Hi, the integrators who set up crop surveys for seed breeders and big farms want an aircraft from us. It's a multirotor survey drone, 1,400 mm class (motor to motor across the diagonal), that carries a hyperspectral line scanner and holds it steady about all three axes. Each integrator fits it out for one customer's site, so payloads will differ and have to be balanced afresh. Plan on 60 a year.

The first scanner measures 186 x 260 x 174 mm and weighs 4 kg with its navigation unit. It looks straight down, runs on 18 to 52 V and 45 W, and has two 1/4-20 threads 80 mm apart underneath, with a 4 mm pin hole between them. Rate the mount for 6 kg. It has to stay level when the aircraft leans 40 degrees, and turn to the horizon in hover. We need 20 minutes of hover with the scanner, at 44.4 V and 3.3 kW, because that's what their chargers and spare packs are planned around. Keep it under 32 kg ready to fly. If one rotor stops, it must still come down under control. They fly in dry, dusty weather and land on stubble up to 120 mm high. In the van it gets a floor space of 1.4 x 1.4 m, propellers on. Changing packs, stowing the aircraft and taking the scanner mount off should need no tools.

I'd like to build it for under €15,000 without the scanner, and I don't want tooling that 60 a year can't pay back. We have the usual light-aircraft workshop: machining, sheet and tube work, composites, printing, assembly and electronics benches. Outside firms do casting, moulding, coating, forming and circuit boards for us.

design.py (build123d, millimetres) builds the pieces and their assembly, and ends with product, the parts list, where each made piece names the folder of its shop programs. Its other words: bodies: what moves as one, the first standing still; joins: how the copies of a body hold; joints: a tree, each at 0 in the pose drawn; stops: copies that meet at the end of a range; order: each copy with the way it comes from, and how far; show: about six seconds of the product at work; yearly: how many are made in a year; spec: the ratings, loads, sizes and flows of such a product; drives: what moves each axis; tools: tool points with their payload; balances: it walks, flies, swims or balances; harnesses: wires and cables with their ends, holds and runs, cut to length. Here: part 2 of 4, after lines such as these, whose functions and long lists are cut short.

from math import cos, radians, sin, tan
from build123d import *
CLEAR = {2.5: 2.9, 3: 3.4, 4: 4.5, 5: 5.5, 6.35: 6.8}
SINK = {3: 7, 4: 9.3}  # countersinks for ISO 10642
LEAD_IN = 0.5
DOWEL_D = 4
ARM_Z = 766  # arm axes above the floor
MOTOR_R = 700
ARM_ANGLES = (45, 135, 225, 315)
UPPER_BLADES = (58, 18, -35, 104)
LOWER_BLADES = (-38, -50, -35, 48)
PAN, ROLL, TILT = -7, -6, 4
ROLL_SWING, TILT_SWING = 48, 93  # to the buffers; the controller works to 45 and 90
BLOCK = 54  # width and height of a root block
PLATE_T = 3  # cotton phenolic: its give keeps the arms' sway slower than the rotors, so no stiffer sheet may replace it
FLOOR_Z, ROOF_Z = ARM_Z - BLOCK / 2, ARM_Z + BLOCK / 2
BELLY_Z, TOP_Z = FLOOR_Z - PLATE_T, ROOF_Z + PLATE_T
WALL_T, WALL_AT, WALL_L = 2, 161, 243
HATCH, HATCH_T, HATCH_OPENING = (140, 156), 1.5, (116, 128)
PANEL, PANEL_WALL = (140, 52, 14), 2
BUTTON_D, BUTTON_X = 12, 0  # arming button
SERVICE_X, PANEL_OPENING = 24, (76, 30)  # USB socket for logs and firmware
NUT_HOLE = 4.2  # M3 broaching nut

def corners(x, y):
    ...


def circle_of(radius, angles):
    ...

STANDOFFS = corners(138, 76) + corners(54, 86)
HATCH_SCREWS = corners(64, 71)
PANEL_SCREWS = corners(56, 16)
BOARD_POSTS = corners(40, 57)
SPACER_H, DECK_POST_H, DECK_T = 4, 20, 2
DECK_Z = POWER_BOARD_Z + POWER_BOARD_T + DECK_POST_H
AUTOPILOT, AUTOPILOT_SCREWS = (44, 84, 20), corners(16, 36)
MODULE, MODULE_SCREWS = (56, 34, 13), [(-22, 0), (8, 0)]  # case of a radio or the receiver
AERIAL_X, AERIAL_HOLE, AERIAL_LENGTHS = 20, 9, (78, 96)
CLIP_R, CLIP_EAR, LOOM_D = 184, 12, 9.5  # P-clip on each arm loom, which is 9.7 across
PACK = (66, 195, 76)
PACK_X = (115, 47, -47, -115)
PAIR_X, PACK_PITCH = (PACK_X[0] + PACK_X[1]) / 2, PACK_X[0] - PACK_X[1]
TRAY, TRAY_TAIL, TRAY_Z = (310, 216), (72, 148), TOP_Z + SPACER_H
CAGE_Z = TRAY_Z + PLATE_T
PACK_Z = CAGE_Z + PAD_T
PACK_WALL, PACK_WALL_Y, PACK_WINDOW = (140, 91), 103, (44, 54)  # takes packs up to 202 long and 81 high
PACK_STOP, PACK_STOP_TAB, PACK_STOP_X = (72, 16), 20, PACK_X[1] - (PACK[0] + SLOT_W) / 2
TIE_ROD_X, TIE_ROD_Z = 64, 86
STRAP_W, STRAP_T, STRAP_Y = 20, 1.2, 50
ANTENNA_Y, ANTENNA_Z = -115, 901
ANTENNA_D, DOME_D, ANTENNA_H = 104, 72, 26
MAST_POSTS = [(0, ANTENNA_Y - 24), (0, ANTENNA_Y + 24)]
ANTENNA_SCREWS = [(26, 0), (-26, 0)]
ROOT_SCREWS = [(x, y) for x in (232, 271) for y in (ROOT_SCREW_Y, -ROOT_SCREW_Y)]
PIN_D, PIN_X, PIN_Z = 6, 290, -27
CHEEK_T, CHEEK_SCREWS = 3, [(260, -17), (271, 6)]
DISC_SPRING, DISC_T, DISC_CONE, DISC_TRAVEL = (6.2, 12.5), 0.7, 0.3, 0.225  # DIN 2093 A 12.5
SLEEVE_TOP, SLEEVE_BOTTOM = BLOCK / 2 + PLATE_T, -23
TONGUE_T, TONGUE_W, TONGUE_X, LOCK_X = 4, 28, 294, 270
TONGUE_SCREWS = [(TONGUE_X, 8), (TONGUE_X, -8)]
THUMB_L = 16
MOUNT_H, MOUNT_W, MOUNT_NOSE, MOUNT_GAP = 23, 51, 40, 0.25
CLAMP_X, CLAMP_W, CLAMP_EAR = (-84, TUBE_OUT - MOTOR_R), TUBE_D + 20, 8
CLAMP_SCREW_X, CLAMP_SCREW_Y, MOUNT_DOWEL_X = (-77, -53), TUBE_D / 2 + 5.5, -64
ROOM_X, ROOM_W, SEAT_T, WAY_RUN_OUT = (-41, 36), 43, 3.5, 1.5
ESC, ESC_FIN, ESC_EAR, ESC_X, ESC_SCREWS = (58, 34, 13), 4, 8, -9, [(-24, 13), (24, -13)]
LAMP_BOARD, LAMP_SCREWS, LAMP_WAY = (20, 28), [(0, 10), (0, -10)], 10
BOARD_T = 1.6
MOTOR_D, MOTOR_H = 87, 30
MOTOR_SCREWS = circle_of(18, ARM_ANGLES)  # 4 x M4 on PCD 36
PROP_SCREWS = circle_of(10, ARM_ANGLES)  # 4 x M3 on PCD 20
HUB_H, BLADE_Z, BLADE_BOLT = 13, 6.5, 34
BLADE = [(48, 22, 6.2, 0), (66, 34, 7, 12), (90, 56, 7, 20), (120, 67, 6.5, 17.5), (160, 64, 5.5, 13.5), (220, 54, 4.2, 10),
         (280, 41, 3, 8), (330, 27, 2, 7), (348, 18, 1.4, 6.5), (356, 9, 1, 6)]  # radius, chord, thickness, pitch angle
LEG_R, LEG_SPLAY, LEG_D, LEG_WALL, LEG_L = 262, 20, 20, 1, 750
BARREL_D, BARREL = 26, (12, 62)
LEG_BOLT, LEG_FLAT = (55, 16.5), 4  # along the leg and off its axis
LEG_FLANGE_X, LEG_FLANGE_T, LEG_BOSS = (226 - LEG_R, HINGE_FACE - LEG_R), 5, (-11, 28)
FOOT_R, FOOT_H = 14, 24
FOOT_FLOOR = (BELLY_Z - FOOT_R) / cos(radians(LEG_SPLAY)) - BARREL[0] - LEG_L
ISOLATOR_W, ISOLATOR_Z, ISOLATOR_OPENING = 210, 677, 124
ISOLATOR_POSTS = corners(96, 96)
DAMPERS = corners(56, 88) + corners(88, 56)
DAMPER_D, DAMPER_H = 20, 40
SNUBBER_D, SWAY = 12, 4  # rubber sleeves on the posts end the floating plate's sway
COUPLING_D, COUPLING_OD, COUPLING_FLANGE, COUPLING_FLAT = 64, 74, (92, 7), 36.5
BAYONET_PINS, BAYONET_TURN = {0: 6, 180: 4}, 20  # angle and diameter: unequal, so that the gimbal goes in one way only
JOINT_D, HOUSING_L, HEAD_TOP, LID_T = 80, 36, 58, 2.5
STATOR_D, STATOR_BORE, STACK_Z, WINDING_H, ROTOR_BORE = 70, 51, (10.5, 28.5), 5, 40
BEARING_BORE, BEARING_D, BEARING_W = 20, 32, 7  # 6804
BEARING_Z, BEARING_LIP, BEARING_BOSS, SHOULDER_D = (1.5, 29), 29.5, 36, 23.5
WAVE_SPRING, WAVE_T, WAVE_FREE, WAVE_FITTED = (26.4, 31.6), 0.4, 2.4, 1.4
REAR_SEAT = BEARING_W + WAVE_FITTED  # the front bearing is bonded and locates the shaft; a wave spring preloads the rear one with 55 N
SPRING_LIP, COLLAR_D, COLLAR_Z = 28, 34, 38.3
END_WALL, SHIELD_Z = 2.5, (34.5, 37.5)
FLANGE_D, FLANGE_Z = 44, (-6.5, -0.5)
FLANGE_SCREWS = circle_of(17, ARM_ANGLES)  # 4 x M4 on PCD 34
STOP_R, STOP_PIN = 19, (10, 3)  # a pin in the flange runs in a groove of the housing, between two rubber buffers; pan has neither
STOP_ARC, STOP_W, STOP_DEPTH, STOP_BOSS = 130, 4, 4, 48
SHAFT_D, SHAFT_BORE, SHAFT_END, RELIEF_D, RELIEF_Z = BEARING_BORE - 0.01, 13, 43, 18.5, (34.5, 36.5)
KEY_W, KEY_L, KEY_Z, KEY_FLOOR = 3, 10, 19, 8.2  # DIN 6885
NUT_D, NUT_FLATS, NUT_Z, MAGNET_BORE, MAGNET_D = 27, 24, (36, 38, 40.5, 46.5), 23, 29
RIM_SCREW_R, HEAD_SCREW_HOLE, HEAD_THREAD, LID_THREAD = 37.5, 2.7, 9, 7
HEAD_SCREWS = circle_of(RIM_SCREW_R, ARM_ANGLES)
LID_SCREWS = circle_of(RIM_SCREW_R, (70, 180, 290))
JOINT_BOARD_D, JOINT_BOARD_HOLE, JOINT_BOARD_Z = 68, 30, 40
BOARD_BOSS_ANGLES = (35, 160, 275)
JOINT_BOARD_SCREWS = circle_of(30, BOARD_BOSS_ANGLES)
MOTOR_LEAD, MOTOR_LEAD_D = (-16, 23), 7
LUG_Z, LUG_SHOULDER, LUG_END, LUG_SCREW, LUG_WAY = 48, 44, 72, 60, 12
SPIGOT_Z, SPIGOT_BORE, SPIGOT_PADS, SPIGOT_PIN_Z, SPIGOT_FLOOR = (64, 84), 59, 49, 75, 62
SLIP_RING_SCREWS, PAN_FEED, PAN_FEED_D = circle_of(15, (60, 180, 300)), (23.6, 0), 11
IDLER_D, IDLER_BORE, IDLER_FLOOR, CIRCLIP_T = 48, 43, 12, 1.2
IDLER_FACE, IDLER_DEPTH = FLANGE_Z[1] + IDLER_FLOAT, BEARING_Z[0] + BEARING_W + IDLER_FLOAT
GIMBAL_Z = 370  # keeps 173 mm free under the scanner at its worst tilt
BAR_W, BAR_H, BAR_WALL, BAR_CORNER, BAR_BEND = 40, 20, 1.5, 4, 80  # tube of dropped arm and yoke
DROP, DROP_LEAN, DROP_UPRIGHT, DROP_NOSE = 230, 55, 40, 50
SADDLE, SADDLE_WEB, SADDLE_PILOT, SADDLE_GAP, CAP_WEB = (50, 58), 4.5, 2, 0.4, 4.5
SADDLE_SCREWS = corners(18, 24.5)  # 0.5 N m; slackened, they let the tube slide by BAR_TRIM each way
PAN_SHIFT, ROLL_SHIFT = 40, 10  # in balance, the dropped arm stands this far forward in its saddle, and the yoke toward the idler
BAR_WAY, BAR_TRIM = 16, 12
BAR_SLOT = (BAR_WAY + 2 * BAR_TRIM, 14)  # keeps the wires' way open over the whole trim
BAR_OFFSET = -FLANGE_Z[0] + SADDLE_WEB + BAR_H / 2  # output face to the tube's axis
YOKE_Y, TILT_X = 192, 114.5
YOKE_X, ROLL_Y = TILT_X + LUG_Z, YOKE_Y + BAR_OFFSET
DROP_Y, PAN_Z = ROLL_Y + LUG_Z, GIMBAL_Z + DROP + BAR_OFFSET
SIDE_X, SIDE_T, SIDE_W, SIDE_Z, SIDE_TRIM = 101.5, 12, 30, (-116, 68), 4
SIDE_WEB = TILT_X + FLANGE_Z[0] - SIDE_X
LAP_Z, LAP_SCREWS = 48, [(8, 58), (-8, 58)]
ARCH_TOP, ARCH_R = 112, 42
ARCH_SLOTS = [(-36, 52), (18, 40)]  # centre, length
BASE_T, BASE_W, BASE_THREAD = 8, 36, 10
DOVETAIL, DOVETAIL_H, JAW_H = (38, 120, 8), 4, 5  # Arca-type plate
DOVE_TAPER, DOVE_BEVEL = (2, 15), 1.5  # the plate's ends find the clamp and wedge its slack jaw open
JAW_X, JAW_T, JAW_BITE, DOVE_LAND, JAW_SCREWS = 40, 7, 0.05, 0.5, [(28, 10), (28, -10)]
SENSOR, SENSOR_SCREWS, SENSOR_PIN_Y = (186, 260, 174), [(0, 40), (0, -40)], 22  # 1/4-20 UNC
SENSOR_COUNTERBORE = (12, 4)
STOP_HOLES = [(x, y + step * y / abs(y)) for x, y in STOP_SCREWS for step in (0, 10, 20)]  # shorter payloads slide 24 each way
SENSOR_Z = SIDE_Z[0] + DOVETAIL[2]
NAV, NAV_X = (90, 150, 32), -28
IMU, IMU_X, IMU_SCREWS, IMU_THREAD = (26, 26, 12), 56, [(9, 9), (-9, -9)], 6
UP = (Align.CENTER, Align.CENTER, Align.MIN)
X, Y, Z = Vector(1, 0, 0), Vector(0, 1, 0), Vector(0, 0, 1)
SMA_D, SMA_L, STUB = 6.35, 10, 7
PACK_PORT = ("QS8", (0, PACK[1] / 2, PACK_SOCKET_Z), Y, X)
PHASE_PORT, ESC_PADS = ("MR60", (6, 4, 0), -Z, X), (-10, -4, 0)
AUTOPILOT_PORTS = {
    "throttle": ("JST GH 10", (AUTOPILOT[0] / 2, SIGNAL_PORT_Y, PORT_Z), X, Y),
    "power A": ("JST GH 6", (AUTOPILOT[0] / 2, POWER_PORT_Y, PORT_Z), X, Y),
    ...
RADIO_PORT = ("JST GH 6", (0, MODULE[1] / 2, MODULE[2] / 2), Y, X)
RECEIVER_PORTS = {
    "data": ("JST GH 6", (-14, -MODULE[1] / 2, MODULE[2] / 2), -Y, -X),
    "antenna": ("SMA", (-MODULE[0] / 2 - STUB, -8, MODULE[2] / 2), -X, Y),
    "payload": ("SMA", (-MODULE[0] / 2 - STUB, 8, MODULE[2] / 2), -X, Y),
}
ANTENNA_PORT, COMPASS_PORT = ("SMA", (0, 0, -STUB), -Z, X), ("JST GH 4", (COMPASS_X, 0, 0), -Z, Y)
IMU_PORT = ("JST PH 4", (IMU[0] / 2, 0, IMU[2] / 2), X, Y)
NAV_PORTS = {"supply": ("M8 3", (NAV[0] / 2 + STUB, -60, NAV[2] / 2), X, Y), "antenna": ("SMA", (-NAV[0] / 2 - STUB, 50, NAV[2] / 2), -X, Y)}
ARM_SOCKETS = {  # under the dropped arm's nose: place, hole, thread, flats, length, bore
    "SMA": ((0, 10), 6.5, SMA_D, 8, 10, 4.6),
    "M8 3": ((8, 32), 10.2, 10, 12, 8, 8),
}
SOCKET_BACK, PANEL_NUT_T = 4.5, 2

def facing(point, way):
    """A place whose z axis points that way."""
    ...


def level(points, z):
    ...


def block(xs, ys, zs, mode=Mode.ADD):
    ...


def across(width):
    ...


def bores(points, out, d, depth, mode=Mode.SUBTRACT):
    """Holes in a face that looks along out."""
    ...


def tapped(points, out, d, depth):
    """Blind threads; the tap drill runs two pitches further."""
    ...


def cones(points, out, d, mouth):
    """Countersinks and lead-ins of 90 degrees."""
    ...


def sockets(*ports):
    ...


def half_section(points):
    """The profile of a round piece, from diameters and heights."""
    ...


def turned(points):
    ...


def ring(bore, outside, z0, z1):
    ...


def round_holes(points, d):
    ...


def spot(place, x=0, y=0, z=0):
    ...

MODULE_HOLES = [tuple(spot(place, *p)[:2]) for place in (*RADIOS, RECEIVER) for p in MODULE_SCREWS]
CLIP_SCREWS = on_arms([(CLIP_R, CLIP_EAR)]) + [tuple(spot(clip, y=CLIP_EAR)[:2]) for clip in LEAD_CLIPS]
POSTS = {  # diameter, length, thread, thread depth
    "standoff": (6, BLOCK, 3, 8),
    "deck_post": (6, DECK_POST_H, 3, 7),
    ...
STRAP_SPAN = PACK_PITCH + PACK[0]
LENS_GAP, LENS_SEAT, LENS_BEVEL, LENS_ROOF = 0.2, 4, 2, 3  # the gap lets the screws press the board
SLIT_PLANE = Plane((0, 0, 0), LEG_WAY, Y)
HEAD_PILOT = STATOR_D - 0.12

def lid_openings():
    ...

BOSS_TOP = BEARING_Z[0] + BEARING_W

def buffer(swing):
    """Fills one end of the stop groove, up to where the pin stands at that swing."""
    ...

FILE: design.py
def make_tilt_buffer():
    return buffer(TILT_SWING)


def lug(d):
    """The stub along +x that the end of a 40 x 20 tube is bonded and screwed on."""
    with BuildPart(mode=Mode.PRIVATE) as stub:
        with BuildSketch(Plane.XY.offset(LUG_Z - BAR_H / 2)) as root:
            Circle(d / 2)
            Rectangle(LUG_SHOULDER, BAR_W, align=(Align.MIN, Align.CENTER))
            fillet(root.vertices().filter_by(lambda v: 0 < v.X < d / 2), 8.5)
        extrude(amount=BAR_H)
        with BuildSketch(Plane.YZ.offset(LUG_SHOULDER)), Locations((0, LUG_Z)):
            RectangleRounded(LUG_W, LUG_H, 3)
        extrude(amount=LUG_END - LUG_SHOULDER)
        chamfer(stub.edges().group_by(Axis.X)[-1], LEAD_IN)
        bores([(LUG_SCREW, LUG_W / 2, LUG_Z)], Y, 4, LUG_W)
        cones([(LUG_END, 0, LUG_Z)], X, LUG_WAY - 1, LUG_WAY + 2)
    return stub.part


LUG_W, LUG_H = BAR_W - 2 * BAR_WALL - 0.2, BAR_H - 2 * BAR_WALL - 0.5  # the bond gap takes up a degree of error in a bend


def joint_head(with_lug):
    """End shield with the rear bearing's seat and the room of the driver board."""
    with BuildPart() as head:
        revolve(half_section([(BEARING_D, BEARING_Z[1] + LEAD_IN), (BEARING_D + 2 * LEAD_IN, BEARING_Z[1]), (BEARING_BOSS, BEARING_Z[1]),
                              (BEARING_BOSS, SHIELD_Z[0]), (HEAD_PILOT, SHIELD_Z[0]), (HEAD_PILOT, HOUSING_L), (JOINT_D, HOUSING_L),
                              (JOINT_D, HEAD_TOP), (SPRING_LIP, HEAD_TOP), (SPRING_LIP, BEARING_Z[1] + REAR_SEAT),
                              (BEARING_D, BEARING_Z[1] + REAR_SEAT)]), Axis.Z)
        if with_lug:
            add(lug(JOINT_D))
            bores([(LUG_END, 0, LUG_Z)], X, LUG_WAY, LUG_END - 30)
        bores([(0, 0, HEAD_TOP)], Z, STATOR_D, HEAD_TOP - JOINT_BOARD_Z)
        with BuildSketch(Plane.XY.offset(SHIELD_Z[1])) as well:
            Circle(STATOR_D / 2 - 2)
            round_holes(circle_of(31.5, BOARD_BOSS_ANGLES), 9)  # bosses under the board
            fillet(well.vertices().filter_by(lambda v: min((v.center() - Vector(p)).length for p in JOINT_BOARD_SCREWS) < 7
                                             and v.center().length > STATOR_D / 2 - 2.1), 3.5)
            round_holes([(0, 0)], COLLAR_D)
        extrude(amount=JOINT_BOARD_Z - SHIELD_Z[1], mode=Mode.SUBTRACT)
        bores([(0, 0, JOINT_BOARD_Z)], Z, COLLAR_D, JOINT_BOARD_Z - COLLAR_Z)
        bores([(0, 0, COLLAR_Z)], Z, SPRING_LIP, REAR_SEAT)
        bores(level(HEAD_SCREWS, HEAD_TOP), Z, HEAD_SCREW_HOLE, HEAD_TOP - HOUSING_L)
        tapped(level(LID_SCREWS, HEAD_TOP), Z, 2.5, LID_THREAD)
        bores(level(JOINT_BOARD_SCREWS, JOINT_BOARD_Z), Z, 2.5, JOINT_BOARD_Z - SHIELD_Z[0])
        bores([(*MOTOR_LEAD, JOINT_BOARD_Z)], Z, MOTOR_LEAD_D, JOINT_BOARD_Z - SHIELD_Z[0])
    return head.part


def make_pan_head():
    return joint_head(False)


def make_joint_head():
    return joint_head(True)


def lid_profile(d):
    top = HEAD_TOP + LID_T
    return [(0, top + 1), (18, top + 1), (20, top), (d - 0.6, top), (d, top - 0.3), (d, HEAD_TOP)]


def make_joint_lid():
    with BuildPart() as lid:
        revolve(half_section(lid_profile(JOINT_D) + [(0, HEAD_TOP)]), Axis.Z)
        extrude(lid_openings(), amount=LID_T, mode=Mode.SUBTRACT)
    return lid.part


AXLE_ROOT = [(SHAFT_D, BEARING_Z[0]), (SHOULDER_D, BEARING_Z[0]), (SHOULDER_D, FLANGE_Z[1]), (FLANGE_D - 0.04, FLANGE_Z[1]),
             (FLANGE_D - 0.04, FLANGE_Z[0])]
SHAFT_OUTSIDE = [(SHAFT_D - 1.6, SHAFT_END), (SHAFT_D, SHAFT_END - 0.8)] + AXLE_ROOT


def axle(outside):
    end = outside[0][1]
    with BuildPart(mode=Mode.PRIVATE) as shaft:
        revolve(half_section(outside + [(SHAFT_BORE + 2, FLANGE_Z[0]), (SHAFT_BORE, FLANGE_Z[0] + 1), (SHAFT_BORE, end - 1),
                                        (SHAFT_BORE + 2, end)]), Axis.Z)
        bores(level(FLANGE_SCREWS, FLANGE_Z[1]), Z, 4, FLANGE_Z[1] - FLANGE_Z[0])
    return shaft.part


def make_joint_shaft():
    with BuildPart() as shaft:
        add(axle(SHAFT_OUTSIDE))
        add(ring(RELIEF_D, SHOULDER_D, *RELIEF_Z), mode=Mode.SUBTRACT)  # relief of the M20 x 1 thread
        with BuildSketch(Plane.YZ.offset(KEY_FLOOR)), Locations((0, KEY_Z)):
            SlotOverall(KEY_L, KEY_W, rotation=90)
        extrude(amount=KEY_W, mode=Mode.SUBTRACT)
        bores([(STOP_R, 0, FLANGE_Z[1])], Z, STOP_PIN[1], FLANGE_Z[1] - FLANGE_Z[0])
    return shaft.part


HUB_D, KEYWAY_TO = ROTOR_BORE - 0.04, 12
HUB_OUTSIDE = [(SHOULDER_D, BEARING_Z[1]), (SHOULDER_D, BEARING_Z[1] - 1), (HUB_D - 1, BEARING_Z[1] - 1), (HUB_D, BEARING_Z[1] - 1.5),
               (HUB_D, STACK_Z[0]), (ROTOR_BORE + 3, STACK_Z[0]), (ROTOR_BORE + 3, BOSS_TOP + 1), (SHOULDER_D, BOSS_TOP + 1), (SHOULDER_D, BOSS_TOP)]


def make_rotor_hub():
    with BuildPart() as hub:
        revolve(half_section(HUB_OUTSIDE + [(BEARING_BORE + 2 * LEAD_IN, BOSS_TOP), (BEARING_BORE, BOSS_TOP + LEAD_IN),
                                            (BEARING_BORE, BEARING_Z[1])]), Axis.Z)
        block((0, KEYWAY_TO), across(KEY_W), (0, HOUSING_L), Mode.SUBTRACT)
    return hub.part


NUT_OUTSIDE = [(MAGNET_BORE - 0.05, NUT_Z[3]), (MAGNET_BORE - 0.05, NUT_Z[2]), (NUT_D, NUT_Z[2]), (NUT_D, NUT_Z[1]), (SHOULDER_D, NUT_Z[1]),
               (SHOULDER_D, NUT_Z[0])]


def make_shaft_nut():
    with BuildPart() as nut:
        revolve(half_section(NUT_OUTSIDE + [(BEARING_BORE, NUT_Z[0]), (BEARING_BORE, NUT_Z[3])]), Axis.Z)
        block(across(JOINT_D), across(NUT_FLATS), (0, HEAD_TOP), Mode.INTERSECT)
    return nut.part


def make_joint_board():
    with BuildPart() as board:
        with BuildSketch():
            Circle(JOINT_BOARD_D / 2)
            round_holes([(0, 0)], JOINT_BOARD_HOLE)
            round_holes([MOTOR_LEAD], MOTOR_LEAD_D)
            round_holes(JOINT_BOARD_SCREWS, 2.7)
        extrude(amount=BOARD_T)
    return board.part


def make_idler_housing():
    with BuildPart() as housing:
        bores([(0, 0, HEAD_TOP)], Z, IDLER_D, HEAD_TOP - IDLER_FACE, Mode.ADD)
        add(lug(IDLER_D))
        bores([(LUG_END, 0, LUG_Z)], X, LUG_WAY, LUG_END)
        bores([(0, 0, HEAD_TOP)], Z, IDLER_BORE, HEAD_TOP - IDLER_FLOOR)
        bores([(0, 0, 0)], -Z, BEARING_LIP, HEAD_TOP)
        bores([(0, 0, 0)], -Z, BEARING_D, IDLER_DEPTH)
        cones([(0, 0, IDLER_FACE)], -Z, BEARING_D, BEARING_D + 2 * LEAD_IN)
    return housing.part


CIRCLIP_GROOVE = (19, BOSS_TOP, BOSS_TOP + 1.3)  # DIN 471 20
IDLER_AXLE_OUTSIDE = [(SHAFT_D - 1, BOSS_TOP + 3.5), (SHAFT_D, BOSS_TOP + 3)] + AXLE_ROOT
IDLER_CAP_PLUG = [(IDLER_BORE - 0.1, HEAD_TOP), (IDLER_BORE - 0.1, HEAD_TOP - 1.5), (IDLER_BORE - 1.1, HEAD_TOP - 2), (0, HEAD_TOP - 2)]


def make_idler_axle():
    with BuildPart() as shaft:
        add(axle(IDLER_AXLE_OUTSIDE))
        add(ring(CIRCLIP_GROOVE[0], SHOULDER_D, *CIRCLIP_GROOVE[1:]), mode=Mode.SUBTRACT)
    return shaft.part


def make_idler_cap():
    return turned(lid_profile(IDLER_D) + IDLER_CAP_PLUG)


# ---- Gimbal links
def tube_clamp(web):
    """Half a clamp for the 40 x 20 tube, which runs along x through the origin."""
    top = BAR_H / 2 + web
    with BuildPart(mode=Mode.PRIVATE) as clamp:
        with BuildSketch(Plane.XY.offset(SADDLE_GAP)):
            RectangleRounded(*SADDLE, 5)
        extrude(amount=top - SADDLE_GAP)
        block(across(SADDLE[0]), across(BAR_W + 0.2), (0, BAR_H / 2), Mode.SUBTRACT)
        block(across(24), across(SADDLE[1]), (0, BAR_H / 2), Mode.SUBTRACT)
    return clamp.part


def make_saddle():
    seat = BAR_H / 2 + SADDLE_WEB
    top = [(0, 0, seat + SADDLE_PILOT)]
    with BuildPart() as saddle:
        add(tube_clamp(SADDLE_WEB + SADDLE_PILOT))
        bores(top, Z, FLANGE_D, SADDLE_PILOT)
        cones(top, Z, FLANGE_D, FLANGE_D + 2 * LEAD_IN)
        bores(top, Z, BAR_WAY, BAR_H)
        bores(level(FLANGE_SCREWS, seat), Z, CLEAR[4], SADDLE_WEB)
        cones(level(FLANGE_SCREWS, BAR_H / 2), -Z, CLEAR[4], SINK[4])
        bores(level(SADDLE_SCREWS, 0), -Z, 4, BAR_H)
    return saddle.part


def make_saddle_cap():
    with BuildPart() as cap:
        add(tube_clamp(CAP_WEB))
        bores([(0, 0, 0)], -Z, 20, BAR_H)
        bores(level(SADDLE_SCREWS, 0), -Z, CLEAR[4], BAR_H)
    return cap.part


def bent_bar(path, start):
    """The box tube along a path; start's x lies across the bends."""
    with BuildPart(mode=Mode.PRIVATE) as bar:
        with BuildSketch(start):
            RectangleRounded(BAR_W, BAR_H, BAR_CORNER)
            RectangleRounded(BAR_W - 2 * BAR_WALL, BAR_H - 2 * BAR_WALL, BAR_CORNER - BAR_WALL, mode=Mode.SUBTRACT)
        sweep(path=path)
    return bar.part


def make_dropped_arm():
    knee = LUG_SHOULDER + DROP_UPRIGHT + BAR_BEND * tan(radians(DROP_LEAN / 2))
    with BuildLine(Plane.YZ) as path:
        FilletPolyline((-DROP_Y, LUG_SHOULDER), (-DROP_Y, knee), (-DROP_Y + (DROP - knee) * tan(radians(DROP_LEAN)), DROP), (DROP_NOSE, DROP),
                       radius=BAR_BEND)
    with BuildPart() as arm:
        add(bent_bar(path.line, Plane((0, -DROP_Y, LUG_SHOULDER), X, Z)))
        bores([(BAR_W / 2, -DROP_Y, LUG_SCREW)], X, CLEAR[4], BAR_W)
        with BuildSketch(Plane((0, -PAN_SHIFT, DROP), Y, Z)):
            SlotOverall(*BAR_SLOT)
        extrude(amount=BAR_H, mode=Mode.SUBTRACT)
        for place, hole, *_ in ARM_SOCKETS.values():
            bores([(*place, DROP)], Z, hole, BAR_H)
    return arm.part


def make_arm_plug():
    with BuildPart() as plug:
        with BuildSketch():
            RectangleRounded(BAR_W, BAR_H, BAR_CORNER)
        extrude(amount=3)
        fillet(plug.edges().group_by(Axis.Z)[-1], 2)
        with BuildSketch():
            RectangleRounded(LUG_W - 0.1, LUG_H + 0.2, 3)
            RectangleRounded(LUG_W - 3, LUG_H - 3, 2, mode=Mode.SUBTRACT)
        extrude(amount=-10)
    return plug.part


def make_yoke():
    with BuildLine() as path:
        FilletPolyline((YOKE_X, -LUG_SHOULDER), (YOKE_X, -YOKE_Y), (-YOKE_X, -YOKE_Y), (-YOKE_X, -LUG_SHOULDER), radius=BAR_BEND)
    with BuildPart() as yoke:
        add(bent_bar(path.line, Plane((YOKE_X, -LUG_SHOULDER, 0), Z, -Y)))
        bores([(x, -LUG_SCREW, BAR_W / 2) for x in (YOKE_X, -YOKE_X)], Z, CLEAR[4], BAR_W)
        with BuildSketch(Plane((ROLL_SHIFT, -YOKE_Y, 0), X, -Y)):
            SlotOverall(*BAR_SLOT)
        extrude(amount=BAR_H, mode=Mode.SUBTRACT)
    return yoke.part


SIDE_SLOT = (-68, 68, 16)  # centre, length, width


def make_cradle_side():
    """Lies on its inner face; y is up in the cradle. The slots set the balance; a spanner reaches their bolts beside the payload."""
    with BuildPart() as side:
        with BuildSketch() as face:
            with Locations((0, sum(SIDE_Z) / 2)):
                Rectangle(SIDE_W, SIDE_Z[1] - SIDE_Z[0])
            SlotCenterToCenter(2 * SIDE_TRIM, FLANGE_D + 6, rotation=90)
            fillet(face.vertices().filter_by(lambda v: SIDE_TRIM + 1 < abs(v.Y) < LAP_Z), 12)
            with Locations((0, SIDE_SLOT[0])):
                SlotOverall(*SIDE_SLOT[1:], rotation=90, mode=Mode.SUBTRACT)
            SlotCenterToCenter(2 * SIDE_TRIM, SHAFT_BORE, rotation=90, mode=Mode.SUBTRACT)
            with Locations(*FLANGE_SCREWS):
                SlotCenterToCenter(2 * SIDE_TRIM, CLEAR[4], rotation=90, mode=Mode.SUBTRACT)
        extrude(amount=SIDE_T)
        with BuildSketch(Plane.XY.offset(SIDE_WEB)):
            SlotCenterToCenter(2 * SIDE_TRIM, FLANGE_D + 0.1, rotation=90)
        extrude(amount=SIDE_T, mode=Mode.SUBTRACT)
        block(across(SIDE_W), (LAP_Z, SIDE_Z[1]), (SIDE_WEB, SIDE_T), Mode.SUBTRACT)
        bores(level(LAP_SCREWS, 0), -Z, 4, SIDE_T)
        tapped([(0, SIDE_Z[0], SIDE_T / 2)], -Y, 5, BASE_THREAD)
    return side.part


def make_cradle_bridge():
    outside = SIDE_X + SIDE_T
    with BuildPart() as bridge:
        with BuildSketch(Plane.XZ):
            RectangleRounded(2 * outside, 2 * ARCH_TOP, ARCH_R)
            RectangleRounded(2 * SIDE_X, 2 * (ARCH_TOP - SIDE_T), ARCH_R - SIDE_T, mode=Mode.SUBTRACT)
            Rectangle(2 * outside, 2 * LAP_Z, mode=Mode.SUBTRACT)
            RectangleRounded(2 * (SIDE_X + SIDE_WEB), 2 * (SIDE_Z[1] + 4.5), 4.5, mode=Mode.SUBTRACT)
            with Locations((0, -ARCH_TOP)):
                Rectangle(2 * outside, 2 * ARCH_TOP, mode=Mode.SUBTRACT)
        extrude(amount=SIDE_W / 2, both=True)
        with BuildSketch():
            for x, length in ARCH_SLOTS:
                with Locations((x, 0)):
                    SlotOverall(length, 18)
        extrude(amount=ARCH_TOP, mode=Mode.SUBTRACT)
        bores([(outside, y, z) for y, z in LAP_SCREWS], X, CLEAR[4], 2 * outside)
        tapped([(IMU_X + x, y, ARCH_TOP - SIDE_T) for x, y in IMU_SCREWS], -Z, 2.5, IMU_THREAD)
    return bridge.part


DOVE_FOOT, DOVE_NECK = DOVETAIL[0] / 2, DOVETAIL[0] / 2 - DOVETAIL_H
BASE_SCREW_X = SIDE_X + SIDE_T / 2


def make_cradle_base():
    """z = 0 on its top face; the fixed jaw of the dovetail stands on it."""
    with BuildPart() as base:
        with BuildSketch():
            RectangleRounded(2 * (SIDE_X + SIDE_T + 2), BASE_W, 5)
            with Locations((70, 0), (-66, 0)):
                SlotOverall(52, 22, mode=Mode.SUBTRACT)
            round_holes([(BASE_SCREW_X, 0), (-BASE_SCREW_X, 0)], CLEAR[5])
            round_holes(JAW_SCREWS, CLEAR[4])
        extrude(amount=-BASE_T)
        with BuildSketch(Plane.XZ):
            Polygon((-DOVE_FOOT - 8, 0), (-DOVE_FOOT, 0), (-DOVE_NECK - 0.5, DOVETAIL_H - 0.5), (-DOVE_NECK - 0.5, JAW_H), (-DOVE_FOOT - 8, JAW_H),
                    align=None)
        extrude(amount=BASE_W / 2, both=True)
    return base.part


def make_dovetail_jaw():
    """Stands on its heel, so that its screws draw the slope onto the plate."""
    with BuildPart() as jaw:
        with BuildSketch(Plane.XZ):
            Polygon((DOVE_FOOT - DOVE_LAND - JAW_BITE, DOVE_LAND), (JAW_X - 4, DOVE_LAND), (JAW_X - 4, 0), (JAW_X, 0), (JAW_X, JAW_T),
                    (DOVE_NECK + DOVE_LAND, JAW_T), (DOVE_NECK + DOVE_LAND, DOVETAIL_H - DOVE_LAND - JAW_BITE), align=None)
        extrude(amount=BASE_W / 2, both=True)
        bores(level(JAW_SCREWS, 0), -Z, 4, JAW_T)
    return jaw.part


DOVE_END = [(DOVE_FOOT, DOVETAIL[1] / 2 - DOVE_TAPER[1]), (DOVE_FOOT - DOVE_TAPER[0], DOVETAIL[1] / 2)]
DOVE_EDGE = [(x, -y) for x, y in DOVE_END[::-1]] + DOVE_END


def make_dovetail_plate():
    width, length, height = DOVETAIL
    with BuildPart() as plate:
        for foot, y in DOVE_EDGE:
            flank = [(foot - DOVE_LAND, 0), (foot - DOVE_LAND, DOVE_LAND), (foot - DOVETAIL_H, DOVETAIL_H), (foot - DOVETAIL_H, height)]
            with BuildSketch(Plane.XZ.offset(y)):
                Polygon(*flank, *[(-x, z) for x, z in flank[::-1]], align=None)
        loft(ruled=True)
        with BuildSketch(Plane.YZ), Locations(*[(y, 0) for y in across(length)]):
            RegularPolygon(DOVE_BEVEL, 4)
        extrude(amount=width / 2, both=True, mode=Mode.SUBTRACT)
        bores(level(SENSOR_SCREWS, 0), -Z, CLEAR[6.35], height)
        bores(level(SENSOR_SCREWS, 0), -Z, *SENSOR_COUNTERBORE)
        bores([(0, SENSOR_PIN_Y, 0)], -Z, DOWEL_D, height)
        bores(level(STOP_HOLES, 0), -Z, 3, height)
    return plate.part


# ---- Bought: fasteners
HEADS = {  # head diameter, head height, key
    "ISO4762": {2.5: (4.5, 2.5, 2), 3: (5.5, 3, 2.5), 4: (7, 4, 3)},
    "ISO7380": {2.5: (4.7, 1.4, 1.5), 3: (5.7, 1.65, 2), 4: (7.6, 2.2, 2.5), 5: (9.5, 2.75, 3), 6.35: (11.1, 3.35, 4)},
    "ISO10642": {3: (6.72, 1.86, 2), 4: (8.96, 2.48, 2.5)},
    "ISO4017": {4: (6, 2.8, 7)},
    "TAPPING": {2.9: (5.5, 2.4, 2)},
}


def screw(kind, d, length):
    head_d, head_h, key = HEADS[kind][d]
    shank = [(0, -length), (0.76 * d, -length), (d, 0.12 * d - length)]
    top = 0 if kind == "ISO10642" else head_h
    with BuildPart() as bolt:
        if kind == "ISO10642":
            revolve(half_section(shank + [(d, -head_h), (head_d, 0), (0, 0)]), Axis.Z)
        else:
            dome = [(head_d, 0.2 * top), (0.82 * head_d, 0.65 * top), (0.5 * head_d, top)]
            crown = [(head_d, 0.9 * top), (0.9 * head_d, top)] if kind == "ISO4762" else dome
            revolve(half_section(shank + [(d, 0), (head_d, 0)] + crown + [(0, top)]), Axis.Z)
        with BuildSketch(Plane.XY.offset(top)):
            RegularPolygon(key / 2, 6, major_radius=False)
        if kind == "ISO4017":
            extrude(amount=-head_h)
        else:
            extrude(amount=-0.55 * head_h, mode=Mode.SUBTRACT)
    return bolt.part


def hexagon_nut(d, flats, height, collar=0):
    with BuildPart() as nut:
        with BuildSketch():
            RegularPolygon(flats / 2, 6, major_radius=False)
        extrude(amount=height)
        Cylinder(flats / 2 - 0.3, height + collar, align=UP)
        Cylinder(d / 2, height + collar, align=UP, mode=Mode.SUBTRACT)
    return nut.part


def make_thumb_screw():
    with BuildPart() as knob:
        revolve(half_section([(0, -THUMB_L), (4, -THUMB_L), (5, 0.5 - THUMB_L), (5, 0), (10, 0), (10, 7.5), (19, 7.5), (20, 8), (20, 11),
                              (19, 11.5), (0, 11.5)]), Axis.Z)
        with Locations((0, 0, 9.5)), PolarLocations(10, 24):
            Box(0.8, 0.8, 4, rotation=(0, 0, 45), mode=Mode.SUBTRACT)
    return knob.part


def dowel(length, d=DOWEL_D):
    return turned([(0, 0), (0.8 * d, 0), (d, 0.1 * d), (d, length - 0.1 * d), (0.8 * d, length), (0, length)])


def make_disc_spring():
    """Drawn unloaded."""
    bore, outside = DISC_SPRING
    return turned([(outside, 0), (outside, DISC_T), (bore, DISC_CONE + DISC_T), (bore, DISC_CONE)])


def make_wave_spring():
    """Drawn as fitted, 0.2 into the lip that it presses on."""
    wave = (WAVE_FITTED + 0.2 - WAVE_T) / 2
    rims = [Edge.make_spline([Vector(d / 2, 0, wave + wave * cos(radians(3 * a))).rotate(Axis.Z, a) for a in range(0, 360, 10)], periodic=True)
            for d in WAVE_SPRING]
    with BuildPart() as spring:
        extrude(Face.make_surface_from_curves(*rims), amount=WAVE_T, dir=Z)
    return spring.part


def retaining_ring(groove, outside, thickness, gap):
    with BuildPart() as clip:
        add(ring(groove, outside, 0, thickness))
        block((0, outside), across(gap), (0, thickness), Mode.SUBTRACT)
    return clip.part


def make_key():
    with BuildPart() as key:
        with BuildSketch(Plane.YZ.offset(KEY_FLOOR)), Locations((0, KEY_Z)):
            SlotOverall(KEY_L, KEY_W, rotation=90)
        extrude(amount=KEY_W)
    return key.part


def make_press_nut():
    shank = NUT_HOLE + 0.1  # its knurl of 4.7 cuts into the laminate
    return turned([(3, -1.5), (shank, -1.5), (shank, 0), (5.6, 0), (5.6, 1.5), (3, 1.5)])


def grommet(hole, bore, flange, wall=PLATE_T):
    with BuildPart() as rubber:
        add(ring(bore, flange, -wall - 2, 2))
        fillet(rubber.edges().filter_by(GeomType.CIRCLE), 0.8)
        add(ring(hole, flange + 1, -wall, 0), mode=Mode.SUBTRACT)
    return rubber.part


CLIP_T = 1.2


def p_clip(d):
    with BuildPart() as clip:
        with BuildSketch(Plane.YZ):
            Rectangle(CLIP_EAR + 5, 2 * CLIP_T, align=Align.MIN)
            with Locations((0, d / 2 + CLIP_T)):
                Circle(d / 2 + CLIP_T)
                Circle(d / 2, mode=Mode.SUBTRACT)
        extrude(amount=5, both=True)
        bores([(0, CLIP_EAR, 0)], -Z, CLEAR[3], 5)
    return clip.part


def make_foot():
    """Origin in the middle of its ball."""
    with BuildPart() as foot:
        Sphere(FOOT_R)
        Cone(FOOT_R - 0.5, LEG_D / 2 + 1.5, FOOT_H, align=UP)
        bores([(0, 0, FOOT_H)], Z, LEG_D, FOOT_H - FOOT_FLOOR)
    return foot.part


# ---- Bought: rotor motor, controller, propeller
MOTOR_SHAFT, MOTOR_BEARING, MOTOR_TUBE, MOTOR_STACK = 10, (22, 6), 27, (11, 20)
MOTOR_BEARING_Z, MOTOR_TEETH, MOTOR_POLES, MOTOR_STATOR_D = (2, 16), 36, 42, 80


def make_motor_base():
    seat, width = MOTOR_BEARING
    low, high = MOTOR_BEARING_Z
    with BuildPart() as base:
        revolve(half_section([(seat, 0), (58, 0), (82, 5), (82, 6.5), (MOTOR_TUBE, 6.5), (MOTOR_TUBE, high + width), (seat, high + width),
                              (seat, high), (seat - 3, high), (seat - 3, low + width), (seat, low + width)]), Axis.Z)
        with BuildSketch(), PolarLocations(33, 6, 30):
            SlotOverall(22, 10, rotation=90)
        extrude(amount=7, mode=Mode.SUBTRACT)
        bores(level(MOTOR_SCREWS, 0), -Z, 4, 6)
    return base.part


def make_motor_stator():
    with BuildPart() as stator:
        with BuildSketch(Plane.XY.offset(MOTOR_STACK[0])):
            Circle(MOTOR_STATOR_D / 2)
            with PolarLocations(MOTOR_STATOR_D / 2, MOTOR_TEETH, 180 / MOTOR_TEETH):
                Rectangle(20, 2.6, mode=Mode.SUBTRACT)
            round_holes(circle_of(21, range(0, 360, 60)), 11)
            round_holes([(0, 0)], MOTOR_TUBE)
        extrude(amount=MOTOR_STACK[1] - MOTOR_STACK[0])
    return stator.part


def make_motor_windings():
    with BuildPart() as windings:
        for z in (MOTOR_STACK[0] - 3, MOTOR_STACK[1]):
            with BuildSketch(Plane.XY.offset(z)):
                Circle(MOTOR_STATOR_D / 2 - 1.5)
                Circle(MOTOR_STATOR_D / 2 - 11.5, mode=Mode.SUBTRACT)
                with PolarLocations(MOTOR_STATOR_D / 2, MOTOR_TEETH, 180 / MOTOR_TEETH):
                    Rectangle(20, 0.8, mode=Mode.SUBTRACT)
            extrude(amount=3)
    return windings.part


def make_motor_bell():
    top_bearing = MOTOR_BEARING_Z[1] + MOTOR_BEARING[1] + 0.05
    shaft = MOTOR_SHAFT - 0.04
    with BuildPart() as bell:
        revolve(half_section([(0, 0.5), (13, 0.5), (13, MOTOR_BEARING_Z[0] - 0.05), (shaft, MOTOR_BEARING_Z[0] - 0.05), (shaft, top_bearing),
                              (13, top_bearing), (13, 23), (30, 23), (36, 26.5), (78, 24.5), (MOTOR_D - 2.6, 23), (MOTOR_D - 2.6, 8),
                              (MOTOR_D, 8), (MOTOR_D, 24), (MOTOR_D - 5, 26.5), (32, MOTOR_H - 1), (30, MOTOR_H), (shaft, MOTOR_H),
                              (shaft, MOTOR_H + 2.5), (0, MOTOR_H + 2.5)]), Axis.Z)
        with BuildSketch(Plane.XY.offset(23)), PolarLocations(29, 6):
            SlotOverall(21, 14, rotation=90)
        extrude(amount=8, mode=Mode.SUBTRACT)
        bores(level(PROP_SCREWS, MOTOR_H), Z, 3, 6.5)
    return bell.part


def make_motor_magnets():
    with BuildPart() as magnets:
        with BuildSketch(Plane.XY.offset(MOTOR_STACK[0] - 0.5)):
            Circle(MOTOR_D / 2 - 1.3)
            Circle(MOTOR_STATOR_D / 2 + 0.4, mode=Mode.SUBTRACT)
            with PolarLocations(MOTOR_STATOR_D / 2, MOTOR_POLES):
                Rectangle(3.6, 1, mode=Mode.SUBTRACT)
        extrude(amount=MOTOR_STACK[1] - MOTOR_STACK[0] + 1)
    return magnets.part


def make_controller():
    length, width, height = ESC
    with BuildPart() as case:
        with BuildSketch():
            RectangleRounded(length, width, 3)
        extrude(amount=height - ESC_FIN)
        with Locations((0, 0, height - ESC_FIN)), GridLocations(0, 3.6, 1, 9):
            Box(length - 18, 1.4, ESC_FIN, align=UP)
        bores(level(ESC_SCREWS, 0), -Z, CLEAR[3], height)
        bores(level(ESC_SCREWS, height), Z, 6.2, height - ESC_EAR)
        sockets(PHASE_PORT)
    return case.part


def make_propeller_hub():
    bolts = [(BLADE_BOLT, 0), (-BLADE_BOLT, 0)]
    with BuildPart() as hub:
        with BuildSketch():
            SlotCenterToCenter(2 * BLADE_BOLT, 24)
            Circle(16)
        extrude(amount=HUB_H)
        for xs in ((20, 60), (-60, -20)):
            block(xs, across(40), (BLADE_Z - 3.5, BLADE_Z + 3.5), Mode.SUBTRACT)
        bores(level(bolts, HUB_H), Z, 5, HUB_H, Mode.ADD)
        bores(level(bolts, HUB_H + 1.5), Z, 9, 1.5, Mode.ADD)
        bores(level(PROP_SCREWS, HUB_H), Z, 3.2, HUB_H)
        bores(level(PROP_SCREWS, HUB_H), Z, 6.2, 2)
        bores([(0, 0, HUB_H)], Z, MOTOR_SHAFT, HUB_H)
    return hub.part


def blade(hand):
    """Lies along +x, and lifts when it turns anticlockwise (hand 1) or clockwise (hand -1)."""
    upper = [(0.03, 0.3), (0.12, 0.58), (0.33, 0.78), (0.65, 0.56)]
    lower = [(0.03, -0.16), (0.12, -0.24), (0.33, -0.22), (0.65, -0.12)]
    outline = [(1, 0.06), *upper[::-1], (0, 0), *lower, (1, -0.06)]
    with BuildPart() as wing:
        for radius, chord, thickness, angle in BLADE:
            with BuildSketch(Plane.YZ.offset(radius)):
                with BuildLine():
                    points = [Vector(hand * (0.42 - u) * chord, (v - 0.28) * thickness).rotate(Axis.Z, hand * angle) for u, v in outline]
                    Spline(*points)
                    Line(points[-1], points[0])
                make_face()
        loft()
        block((BLADE_BOLT - 12, BLADE[0][0]), across(24), across(7))
        bores([(BLADE_BOLT, 0, 4)], Z, 5, 8)
    return wing.part

# ---- Bought: packs and avionics
def case(size, radius):
    with BuildPart(mode=Mode.PRIVATE) as box:
        with BuildSketch():
            RectangleRounded(*size[:2], radius)
        extrude(amount=size[2])
        chamfer(box.edges().group_by(Axis.Z)[-1], radius / 3)
    return box.part


def make_pack():
    with BuildPart() as pack:
        Box(*PACK, align=UP)
        fillet(pack.edges().filter_by(Axis.Y), 5)
        sockets(PACK_PORT)
    return pack.part


def make_pack_gauge():
    with BuildPart() as gauge:
        with BuildSketch(Plane.XZ.offset(PACK[1] / 2)), Locations((0, PACK[2] / 2)):
            RectangleRounded(27, 38, 3)
        extrude(amount=1)
        bores([(0, -PACK[1] / 2 - 1, PACK[2] / 2)], -Y, 10, 0.5)
    return gauge.part


def make_strap():
    """Runs round a pair of packs and under the tray."""
    height = PACK_Z + PACK[2] - TRAY_Z
    with BuildPart() as strap:
        with BuildSketch(Plane.XZ) as loop:
            Rectangle(STRAP_SPAN, height, align=(Align.CENTER, Align.MIN))
            fillet(loop.vertices().group_by(Axis.Y)[-1], 5)
            inside = loop.face()
            offset(amount=STRAP_T)
            add(inside, mode=Mode.SUBTRACT)
        extrude(amount=STRAP_W / 2, both=True)
        block(across(24), across(STRAP_W + 4), (height + STRAP_T, height + STRAP_T + 3))  # buckle
    return strap.part


def make_antenna():
    with BuildPart() as antenna:
        revolve(half_section([(0, 0), (ANTENNA_D, 0), (ANTENNA_D, 4), (DOME_D + 4, 9), (DOME_D - 2, ANTENNA_H), (0, ANTENNA_H)]), Axis.Z)
        fillet(antenna.edges().filter_by(GeomType.CIRCLE).sort_by(Axis.Z)[-1], 7)
        bores(level(ANTENNA_SCREWS, 0), -Z, 3, 7)
        sockets(ANTENNA_PORT, COMPASS_PORT)
    return antenna.part


def make_autopilot():
    with BuildPart() as unit:
        add(case(AUTOPILOT, 3))
        bores(level(AUTOPILOT_SCREWS, 0), -Z, 3, 7)
        sockets(*AUTOPILOT_PORTS.values())
    return unit.part


def module(with_aerial):
    with BuildPart() as unit:
        add(case(MODULE, 3))
        bores(level(MODULE_SCREWS, 0), -Z, 3, 7)
        sockets(*[RADIO_PORT] if with_aerial else RECEIVER_PORTS.values())
        if with_aerial:
            bores([(AERIAL_X, 0, 0)], Z, SMA_D, SMA_L, Mode.ADD)
    return unit.part


def aerial(length):
    return turned([(SMA_D, 5 - SMA_L), (9, 5 - SMA_L), (9, -22), (5, -26), (5, 26 - length), (10, 22 - length), (10, 2 - length),
                   (7, -length), (0, -length), (0, -SMA_L), (SMA_D, -SMA_L)])


BUTTON_L = 18


def make_arming_button():
    return turned([(0, -BUTTON_L), (BUTTON_D, -BUTTON_L), (BUTTON_D, 0), (14, 0), (14, 0.8), (12, 1.5), (9, 1.5), (9, 1), (0, 1)])


def make_service_socket():
    with BuildPart() as socket:
        revolve(half_section([(0, -BUTTON_L), (BUTTON_D, -BUTTON_L), (BUTTON_D, 0), (15, 0), (15, 1), (14, 1.5), (0, 1.5)]), Axis.Z)
        sockets(("USB-C", (0, 0, 1.5), Z, X))
    return socket.part


def arm_socket(plug):
    """Its hexagon lies inside the tube, on z = 0; the nut and the plug come from +z."""
    _, _, thread, flats, length, bore = ARM_SOCKETS[plug]
    with BuildPart() as socket:
        with BuildSketch():
            RegularPolygon(flats / 2, 6, major_radius=False)
        extrude(amount=-SOCKET_BACK)
        Cylinder(thread / 2, length, align=UP)
        bores([(0, 0, length)], Z, bore, STUB)
    return socket.part


def make_snubber():
    d, length, *_ = POSTS["isolator_post"]
    return ring(d, SNUBBER_D, 0, length)


def make_damper():
    waist = DAMPER_D - 4
    return turned([(0, 8), (4, 8), (4, 0), (DAMPER_D, 0), (DAMPER_D, 5), (waist, 12), (waist, DAMPER_H - 12), (DAMPER_D, DAMPER_H - 5),
                   (DAMPER_D, DAMPER_H), (4, DAMPER_H), (4, DAMPER_H - 8), (0, DAMPER_H - 8)])


# ---- Bought: gimbal motor, slip ring, scanner
TORQUE_SLOTS, TORQUE_POLES = 18, 20


def slotted_ring(bore, outside, zs, count, at, depth, width):
    with BuildPart(mode=Mode.PRIVATE) as core:
        with BuildSketch(Plane.XY.offset(zs[0])):
            Circle(outside / 2)
            Circle(bore / 2, mode=Mode.SUBTRACT)
            with PolarLocations(at / 2, count):
                Rectangle(2 * depth, width, mode=Mode.SUBTRACT)
        extrude(amount=zs[1] - zs[0])
    return core.part


def make_torque_stator():
    return slotted_ring(STATOR_BORE, STATOR_D - 0.05, STACK_Z, TORQUE_SLOTS, STATOR_BORE, 1.2, 1.2)


def make_torque_windings():
    with BuildPart() as windings:
        for z in (STACK_Z[0] - WINDING_H, STACK_Z[1]):
            add(slotted_ring(STATOR_BORE + 2.6, STATOR_D - 4, (z, z + WINDING_H), TORQUE_SLOTS, STATOR_BORE, 6, 1))
    return windings.part


def make_torque_rotor():
    return slotted_ring(ROTOR_BORE, STATOR_BORE - 1.2, STACK_Z, TORQUE_POLES, STATOR_BORE, 3, 0.5)


SLIP_RING_TOP, SLIP_ROTOR_END = SPIGOT_FLOOR + 26, SHAFT_END - 7


def make_slip_ring():
    with BuildPart() as capsule:
        revolve(half_section([(SHAFT_BORE, SPIGOT_FLOOR), (36, SPIGOT_FLOOR), (36, SPIGOT_FLOOR + 2.4), (22, SPIGOT_FLOOR + 2.4),
                              (22, SLIP_RING_TOP), (0, SLIP_RING_TOP), (0, SLIP_RING_TOP - 3), (SHAFT_BORE, SLIP_RING_TOP - 3)]), Axis.Z)
        bores(level(SLIP_RING_SCREWS, SPIGOT_FLOOR), -Z, CLEAR[2.5], 3)
    return capsule.part


def make_slip_rotor():
    return turned([(0, SLIP_ROTOR_END), (SHAFT_BORE - 0.1, SLIP_ROTOR_END), (SHAFT_BORE - 0.1, SLIP_RING_TOP - 3.1), (0, SLIP_RING_TOP - 3.1)])


WINDOW_Y, WINDOW_D = 96, 46  # the scanner looks straight down


def make_scanner():
    width, length, height = SENSOR
    with BuildPart() as scanner:
        Box(*SENSOR, align=UP)
        fillet(scanner.edges().filter_by(Axis.Y), 4)
        for y in across(length - 20):  # seams of the end plates
            with BuildSketch(Plane.XZ.offset(y)), Locations((0, height / 2)):
                Rectangle(width + 2, height + 2)
                RectangleRounded(width - 2, height - 2, 3, mode=Mode.SUBTRACT)
            extrude(amount=0.5, both=True, mode=Mode.SUBTRACT)
        with Locations(*level(corners(width / 2, 75), 50)), GridLocations(0, 14, 1, 5):
            Box(6, 7, 76, mode=Mode.SUBTRACT)  # cooling ribs
        with Locations(*[(width / 2 - 22, -length / 2, z) for z in range(15, 86, 10)]):
            Box(28, 6, 4, mode=Mode.SUBTRACT)  # fan outlet
        bores(level(SENSOR_SCREWS, 0), -Z, 6.35, 10)
        bores([(0, SENSOR_PIN_Y, 0)], -Z, DOWEL_D + 0.1, 5)
        bores([(0, WINDOW_Y, 0)], -Z, WINDOW_D, 4)
    return scanner.part


def make_navigation_unit():
    with BuildPart() as unit:
        add(case(NAV, 6))
        with Locations((0, 0, NAV[2])), GridLocations(10, 0, 7, 1):
            Box(4, NAV[1] - 30, 6, mode=Mode.SUBTRACT)
        sockets(*NAV_PORTS.values())
    return unit.part


def make_imu():
    with BuildPart() as unit:
        add(case(IMU, 1.5))
        bores([(x, -y, 0) for x, y in IMU_SCREWS], -Z, CLEAR[2.5], IMU[2])
        sockets(IMU_PORT)
    return unit.part


# ---- Places
FLIP = Rot(180, 0, 0)
ARMS = [Rot(0, 0, a) * Pos(0, 0, ARM_Z) for a in ARM_ANGLES]
TIPS = [arm * Pos(MOTOR_R, 0, 0) for arm in ARMS]
HALVES = [tip * turn for tip in TIPS for turn in (Location(), FLIP)]  # upper, then lower, arm by arm
MOTORS = [half * Pos(0, 0, MOUNT_H) for half in HALVES]
AZIMUTHS = [a for pair in zip(UPPER_BLADES, LOWER_BLADES) for a in pair]
BELLS = [Pos(m.position) * Rot(0, 0, a) * (FLIP if k % 2 else Location()) for k, (m, a) in enumerate(zip(MOTORS, AZIMUTHS))]
HUBS = [bell * Pos(0, 0, MOTOR_H) for bell in BELLS]
HANDS = [1, -1, -1, 1, 1, -1, -1, 1]  # 1: anticlockwise from above
ESCS = [half * Location(Plane((ESC_X, -MOUNT_W / 2, 0), X, -Y)) for half in HALVES]
LAMPS = [tip * Location(Plane((MOUNT_NOSE, 0, 0), Y, X)) for tip in TIPS]
PINS = [arm * Location(Plane((PIN_X, 0, PIN_Z), Z, Y)) for arm in ARMS]
PIN_ENDS = [pin * end for pin in PINS for end in (Location(), FLIP)]  # left, then right
LEG_SOCKETS = [arm * Pos(LEG_R, 0, BELLY_Z - ARM_Z) for arm in ARMS]
LEGS = [socket * Rot(0, 180 - LEG_SPLAY, 0) * Pos(0, 0, BARREL[0]) for socket in LEG_SOCKETS]
LEG_PINCHES = [socket * Pos(SLIT_PLANE.from_local_coords(LEG_BOLT)) for socket in LEG_SOCKETS]
CLIPS = [arm * Pos(CLIP_R, 0, -BLOCK / 2) for arm in ARMS]
WALLS = [Rot(0, 0, a) * Pos(0, WALL_T / 2 - WALL_AT, ARM_Z) * Rot(90, 0, 0) for a in (0, 90, 180, 270)]
PANEL_AT = WALLS[0] * Pos(0, 0, WALL_T)
BUTTON_AT, SERVICE_AT = (PANEL_AT * Pos(x, 0, PANEL[2]) for x in (BUTTON_X, SERVICE_X))
AUTOPILOT_AT = Pos(0, 0, DECK_Z + DECK_T)
PACKS = [Pos(x, 0, PACK_Z) for x in PACK_X]
PACK_WALLS = [Pos(x, y, CAGE_Z) * Rot(90, 0 if y > 0 else 180, 0) * Pos(0, 0, -WALL_T / 2) for x, y in corners(PAIR_X, PACK_WALL_Y)]
PACK_STOPS = [Location(Plane((x - WALL_T / 2, 0, CAGE_Z), Y, X)) for x in (PACK_STOP_X, -PACK_STOP_X)]
TIE_RODS = [(side * PAIR_X + x, CAGE_Z + TIE_ROD_Z) for side in (1, -1) for x in (TIE_ROD_X, -TIE_ROD_X)]
ANTENNA_AT = Pos(0, ANTENNA_Y, ANTENNA_Z)
PANNED = Pos(0, 0, GIMBAL_Z) * Rot(0, 0, PAN) * Pos(0, PAN_SHIFT, 0)
ROLLED = PANNED * Rot(0, ROLL, 0) * Pos(-ROLL_SHIFT, 0, 0)
TILTED = ROLLED * Rot(TILT, 0, 0)
ROLL_SEAT = Location(Plane((0, -ROLL_Y, 0), Z, -Y))
TILT_SEAT, IDLER_SEAT = Location(Plane((TILT_X, 0, 0), -Y, X)), Location(Plane((-TILT_X, 0, 0), -Y, -X))
STATORS = [Pos(0, 0, PAN_Z), PANNED * ROLL_SEAT, ROLLED * TILT_SEAT]  # pan, roll, tilt
SHAFTS = [STATORS[0] * Rot(0, 0, PAN), ROLLED * Pos(ROLL_SHIFT, 0, 0) * ROLL_SEAT, TILTED * TILT_SEAT]
GROOVE_ENDS = [Location(), Pos(0, 0, STOP_DEPTH) * FLIP]
BAYONET_AT = {angle: STATORS[0] * Rot(0, 0, angle) * facing((COUPLING_OD / 2, 0, SPIGOT_PIN_Z), -X) for angle in BAYONET_PINS}
IDLER, IDLER_AXLE = ROLLED * IDLER_SEAT, TILTED * IDLER_SEAT
SADDLES = [shaft * Pos(0, 0, -BAR_OFFSET) * Rot(0, 0, 90) for shaft in SHAFTS[:2]]
SIDES = [TILTED * Location(Plane((side * SIDE_X, 0, 0), Y * side, X * side)) for side in (1, -1)]
BASE_AT, SENSOR_AT = TILTED * Pos(0, 0, SIDE_Z[0]), TILTED * Pos(0, 0, SENSOR_Z)
NAV_AT = SENSOR_AT * Pos(NAV_X, 0, SENSOR[2])
IMU_AT = TILTED * Pos(IMU_X, 0, ARCH_TOP - SIDE_T) * FLIP
EXITS = {plug: PANNED * Pos(*place, DROP - BAR_H / 2 + BAR_WALL) * FLIP for plug, (place, *_) in ARM_SOCKETS.items()}
HERE = [Location()]


def each(places, points, out=Z):
    """Those points on each of the places, with z along out."""
    return [place * facing(p, out) for place in places for p in points]


def blade_places(hand):
    return [Pos(*spot(hub, z=BLADE_Z)) * Rot(0, 0, a + half) for hub, a, h in zip(HUBS, AZIMUTHS, HANDS) if h == hand for half in (0, 180)]


def sunk(d):
    """How far a countersunk head lies under the face."""
    return (SINK[d] - HEADS["ISO10642"][d][0]) / 2


ROD_END = PACK_WALL_Y + WALL_T / 2
SCREWS = {  # standard, thread, length, places
    "Leg socket screw": ("ISO7380", 4, 16, each(ARMS, level(ROOT_SCREWS, BELLY_Z - ARM_Z - LEG_FLANGE_T), -Z)),
    "Root screw": ("ISO7380", 4, 10, each(ARMS, level(ROOT_SCREWS, SLEEVE_TOP))),
    "Left cheek screw": ("ISO7380", 5, 10, each(ARMS, [(x, BLOCK / 2 + CHEEK_T, z) for x, z in CHEEK_SCREWS], Y)),
    "Right cheek screw": ("ISO7380", 5, 10, each(ARMS, [(x, -BLOCK / 2 - CHEEK_T, z) for x, z in CHEEK_SCREWS], -Y)),
    "Tongue screw": ("ISO7380", 4, 10, each(ARMS, level(TONGUE_SCREWS, SLEEVE_TOP + TONGUE_T))),
    "Mount screw": ("ISO4762", 4, 16, each(HALVES, [(x, CLAMP_SCREW_Y, CLAMP_EAR) for x in CLAMP_SCREW_X])),
    "Motor screw": ("ISO7380", 4, 8, each(MOTORS, level(MOTOR_SCREWS, -SEAT_T), -Z)),
    "Propeller screw": ("ISO4762", 3, 16, each(HUBS, level(PROP_SCREWS, HUB_H - 2))),
    "Controller screw": ("ISO7380", 3, 12, each(ESCS, level(ESC_SCREWS, ESC_EAR))),
    "Lamp screw": ("ISO7380", 2.5, 8, each(LAMPS, level(LAMP_SCREWS, LENS_SEAT))),
    "Leg bolt": ("ISO7380", 4, 16, each(LEG_PINCHES, [(0, LEG_FLAT, 0)], Y)),
    "Belly screw": ("ISO7380", 3, 8, each(HERE, level(STANDOFFS + MODULE_HOLES, BELLY_Z), -Z)),
    "Clip screw": ("ISO7380", 3, 10, each(HERE, level(CLIP_SCREWS, BELLY_Z), -Z)),
    "Board screw": ("ISO7380", 3, 14, each(HERE, level(BOARD_POSTS, BELLY_Z), -Z)),
    "Deck screw": ("ISO7380", 3, 8, each(HERE, level(BOARD_POSTS, DECK_Z + DECK_T))),
    "Autopilot screw": ("ISO7380", 3, 8, each(HERE, level(AUTOPILOT_SCREWS, DECK_Z), -Z)),
    "Panel screw": ("TAPPING", 2.9, 9.5, each(WALLS[:1], level(PANEL_SCREWS, 0), -Z)),
    "Hatch screw": ("ISO7380", 3, 6, each(HERE, level(HATCH_SCREWS, TOP_Z + HATCH_T))),
    "Tray screw": ("ISO10642", 3, 16, each(HERE, level(STANDOFFS, CAGE_Z - sunk(3)))),
    "Front rod screw": ("ISO7380", 3, 8, each(HERE, [(x, ROD_END, z) for x, z in TIE_RODS], Y)),
    "Rear rod screw": ("ISO7380", 3, 8, each(HERE, [(x, -ROD_END, z) for x, z in TIE_RODS], -Y)),
    "Mast screw": ("ISO7380", 3, 8, each(HERE, level(MAST_POSTS, TRAY_Z), -Z)),
    "Bridge screw": ("ISO10642", 3, 8, each(HERE, level(MAST_POSTS, ANTENNA_Z - sunk(3)))),
    "Antenna screw": ("ISO7380", 3, 8, each([ANTENNA_AT], level(ANTENNA_SCREWS, -PLATE_T), -Z)),
    "Upper post screw": ("ISO7380", 4, 10, each(HERE, level(ISOLATOR_POSTS, FLOOR_Z))),
    "Lower post screw": ("ISO7380", 4, 12, each(HERE, level(ISOLATOR_POSTS, ISOLATOR_Z), -Z)),
    "Lower damper screw": ("ISO7380", 4, 12, each(HERE, level(DAMPERS, ISOLATOR_Z), -Z)),
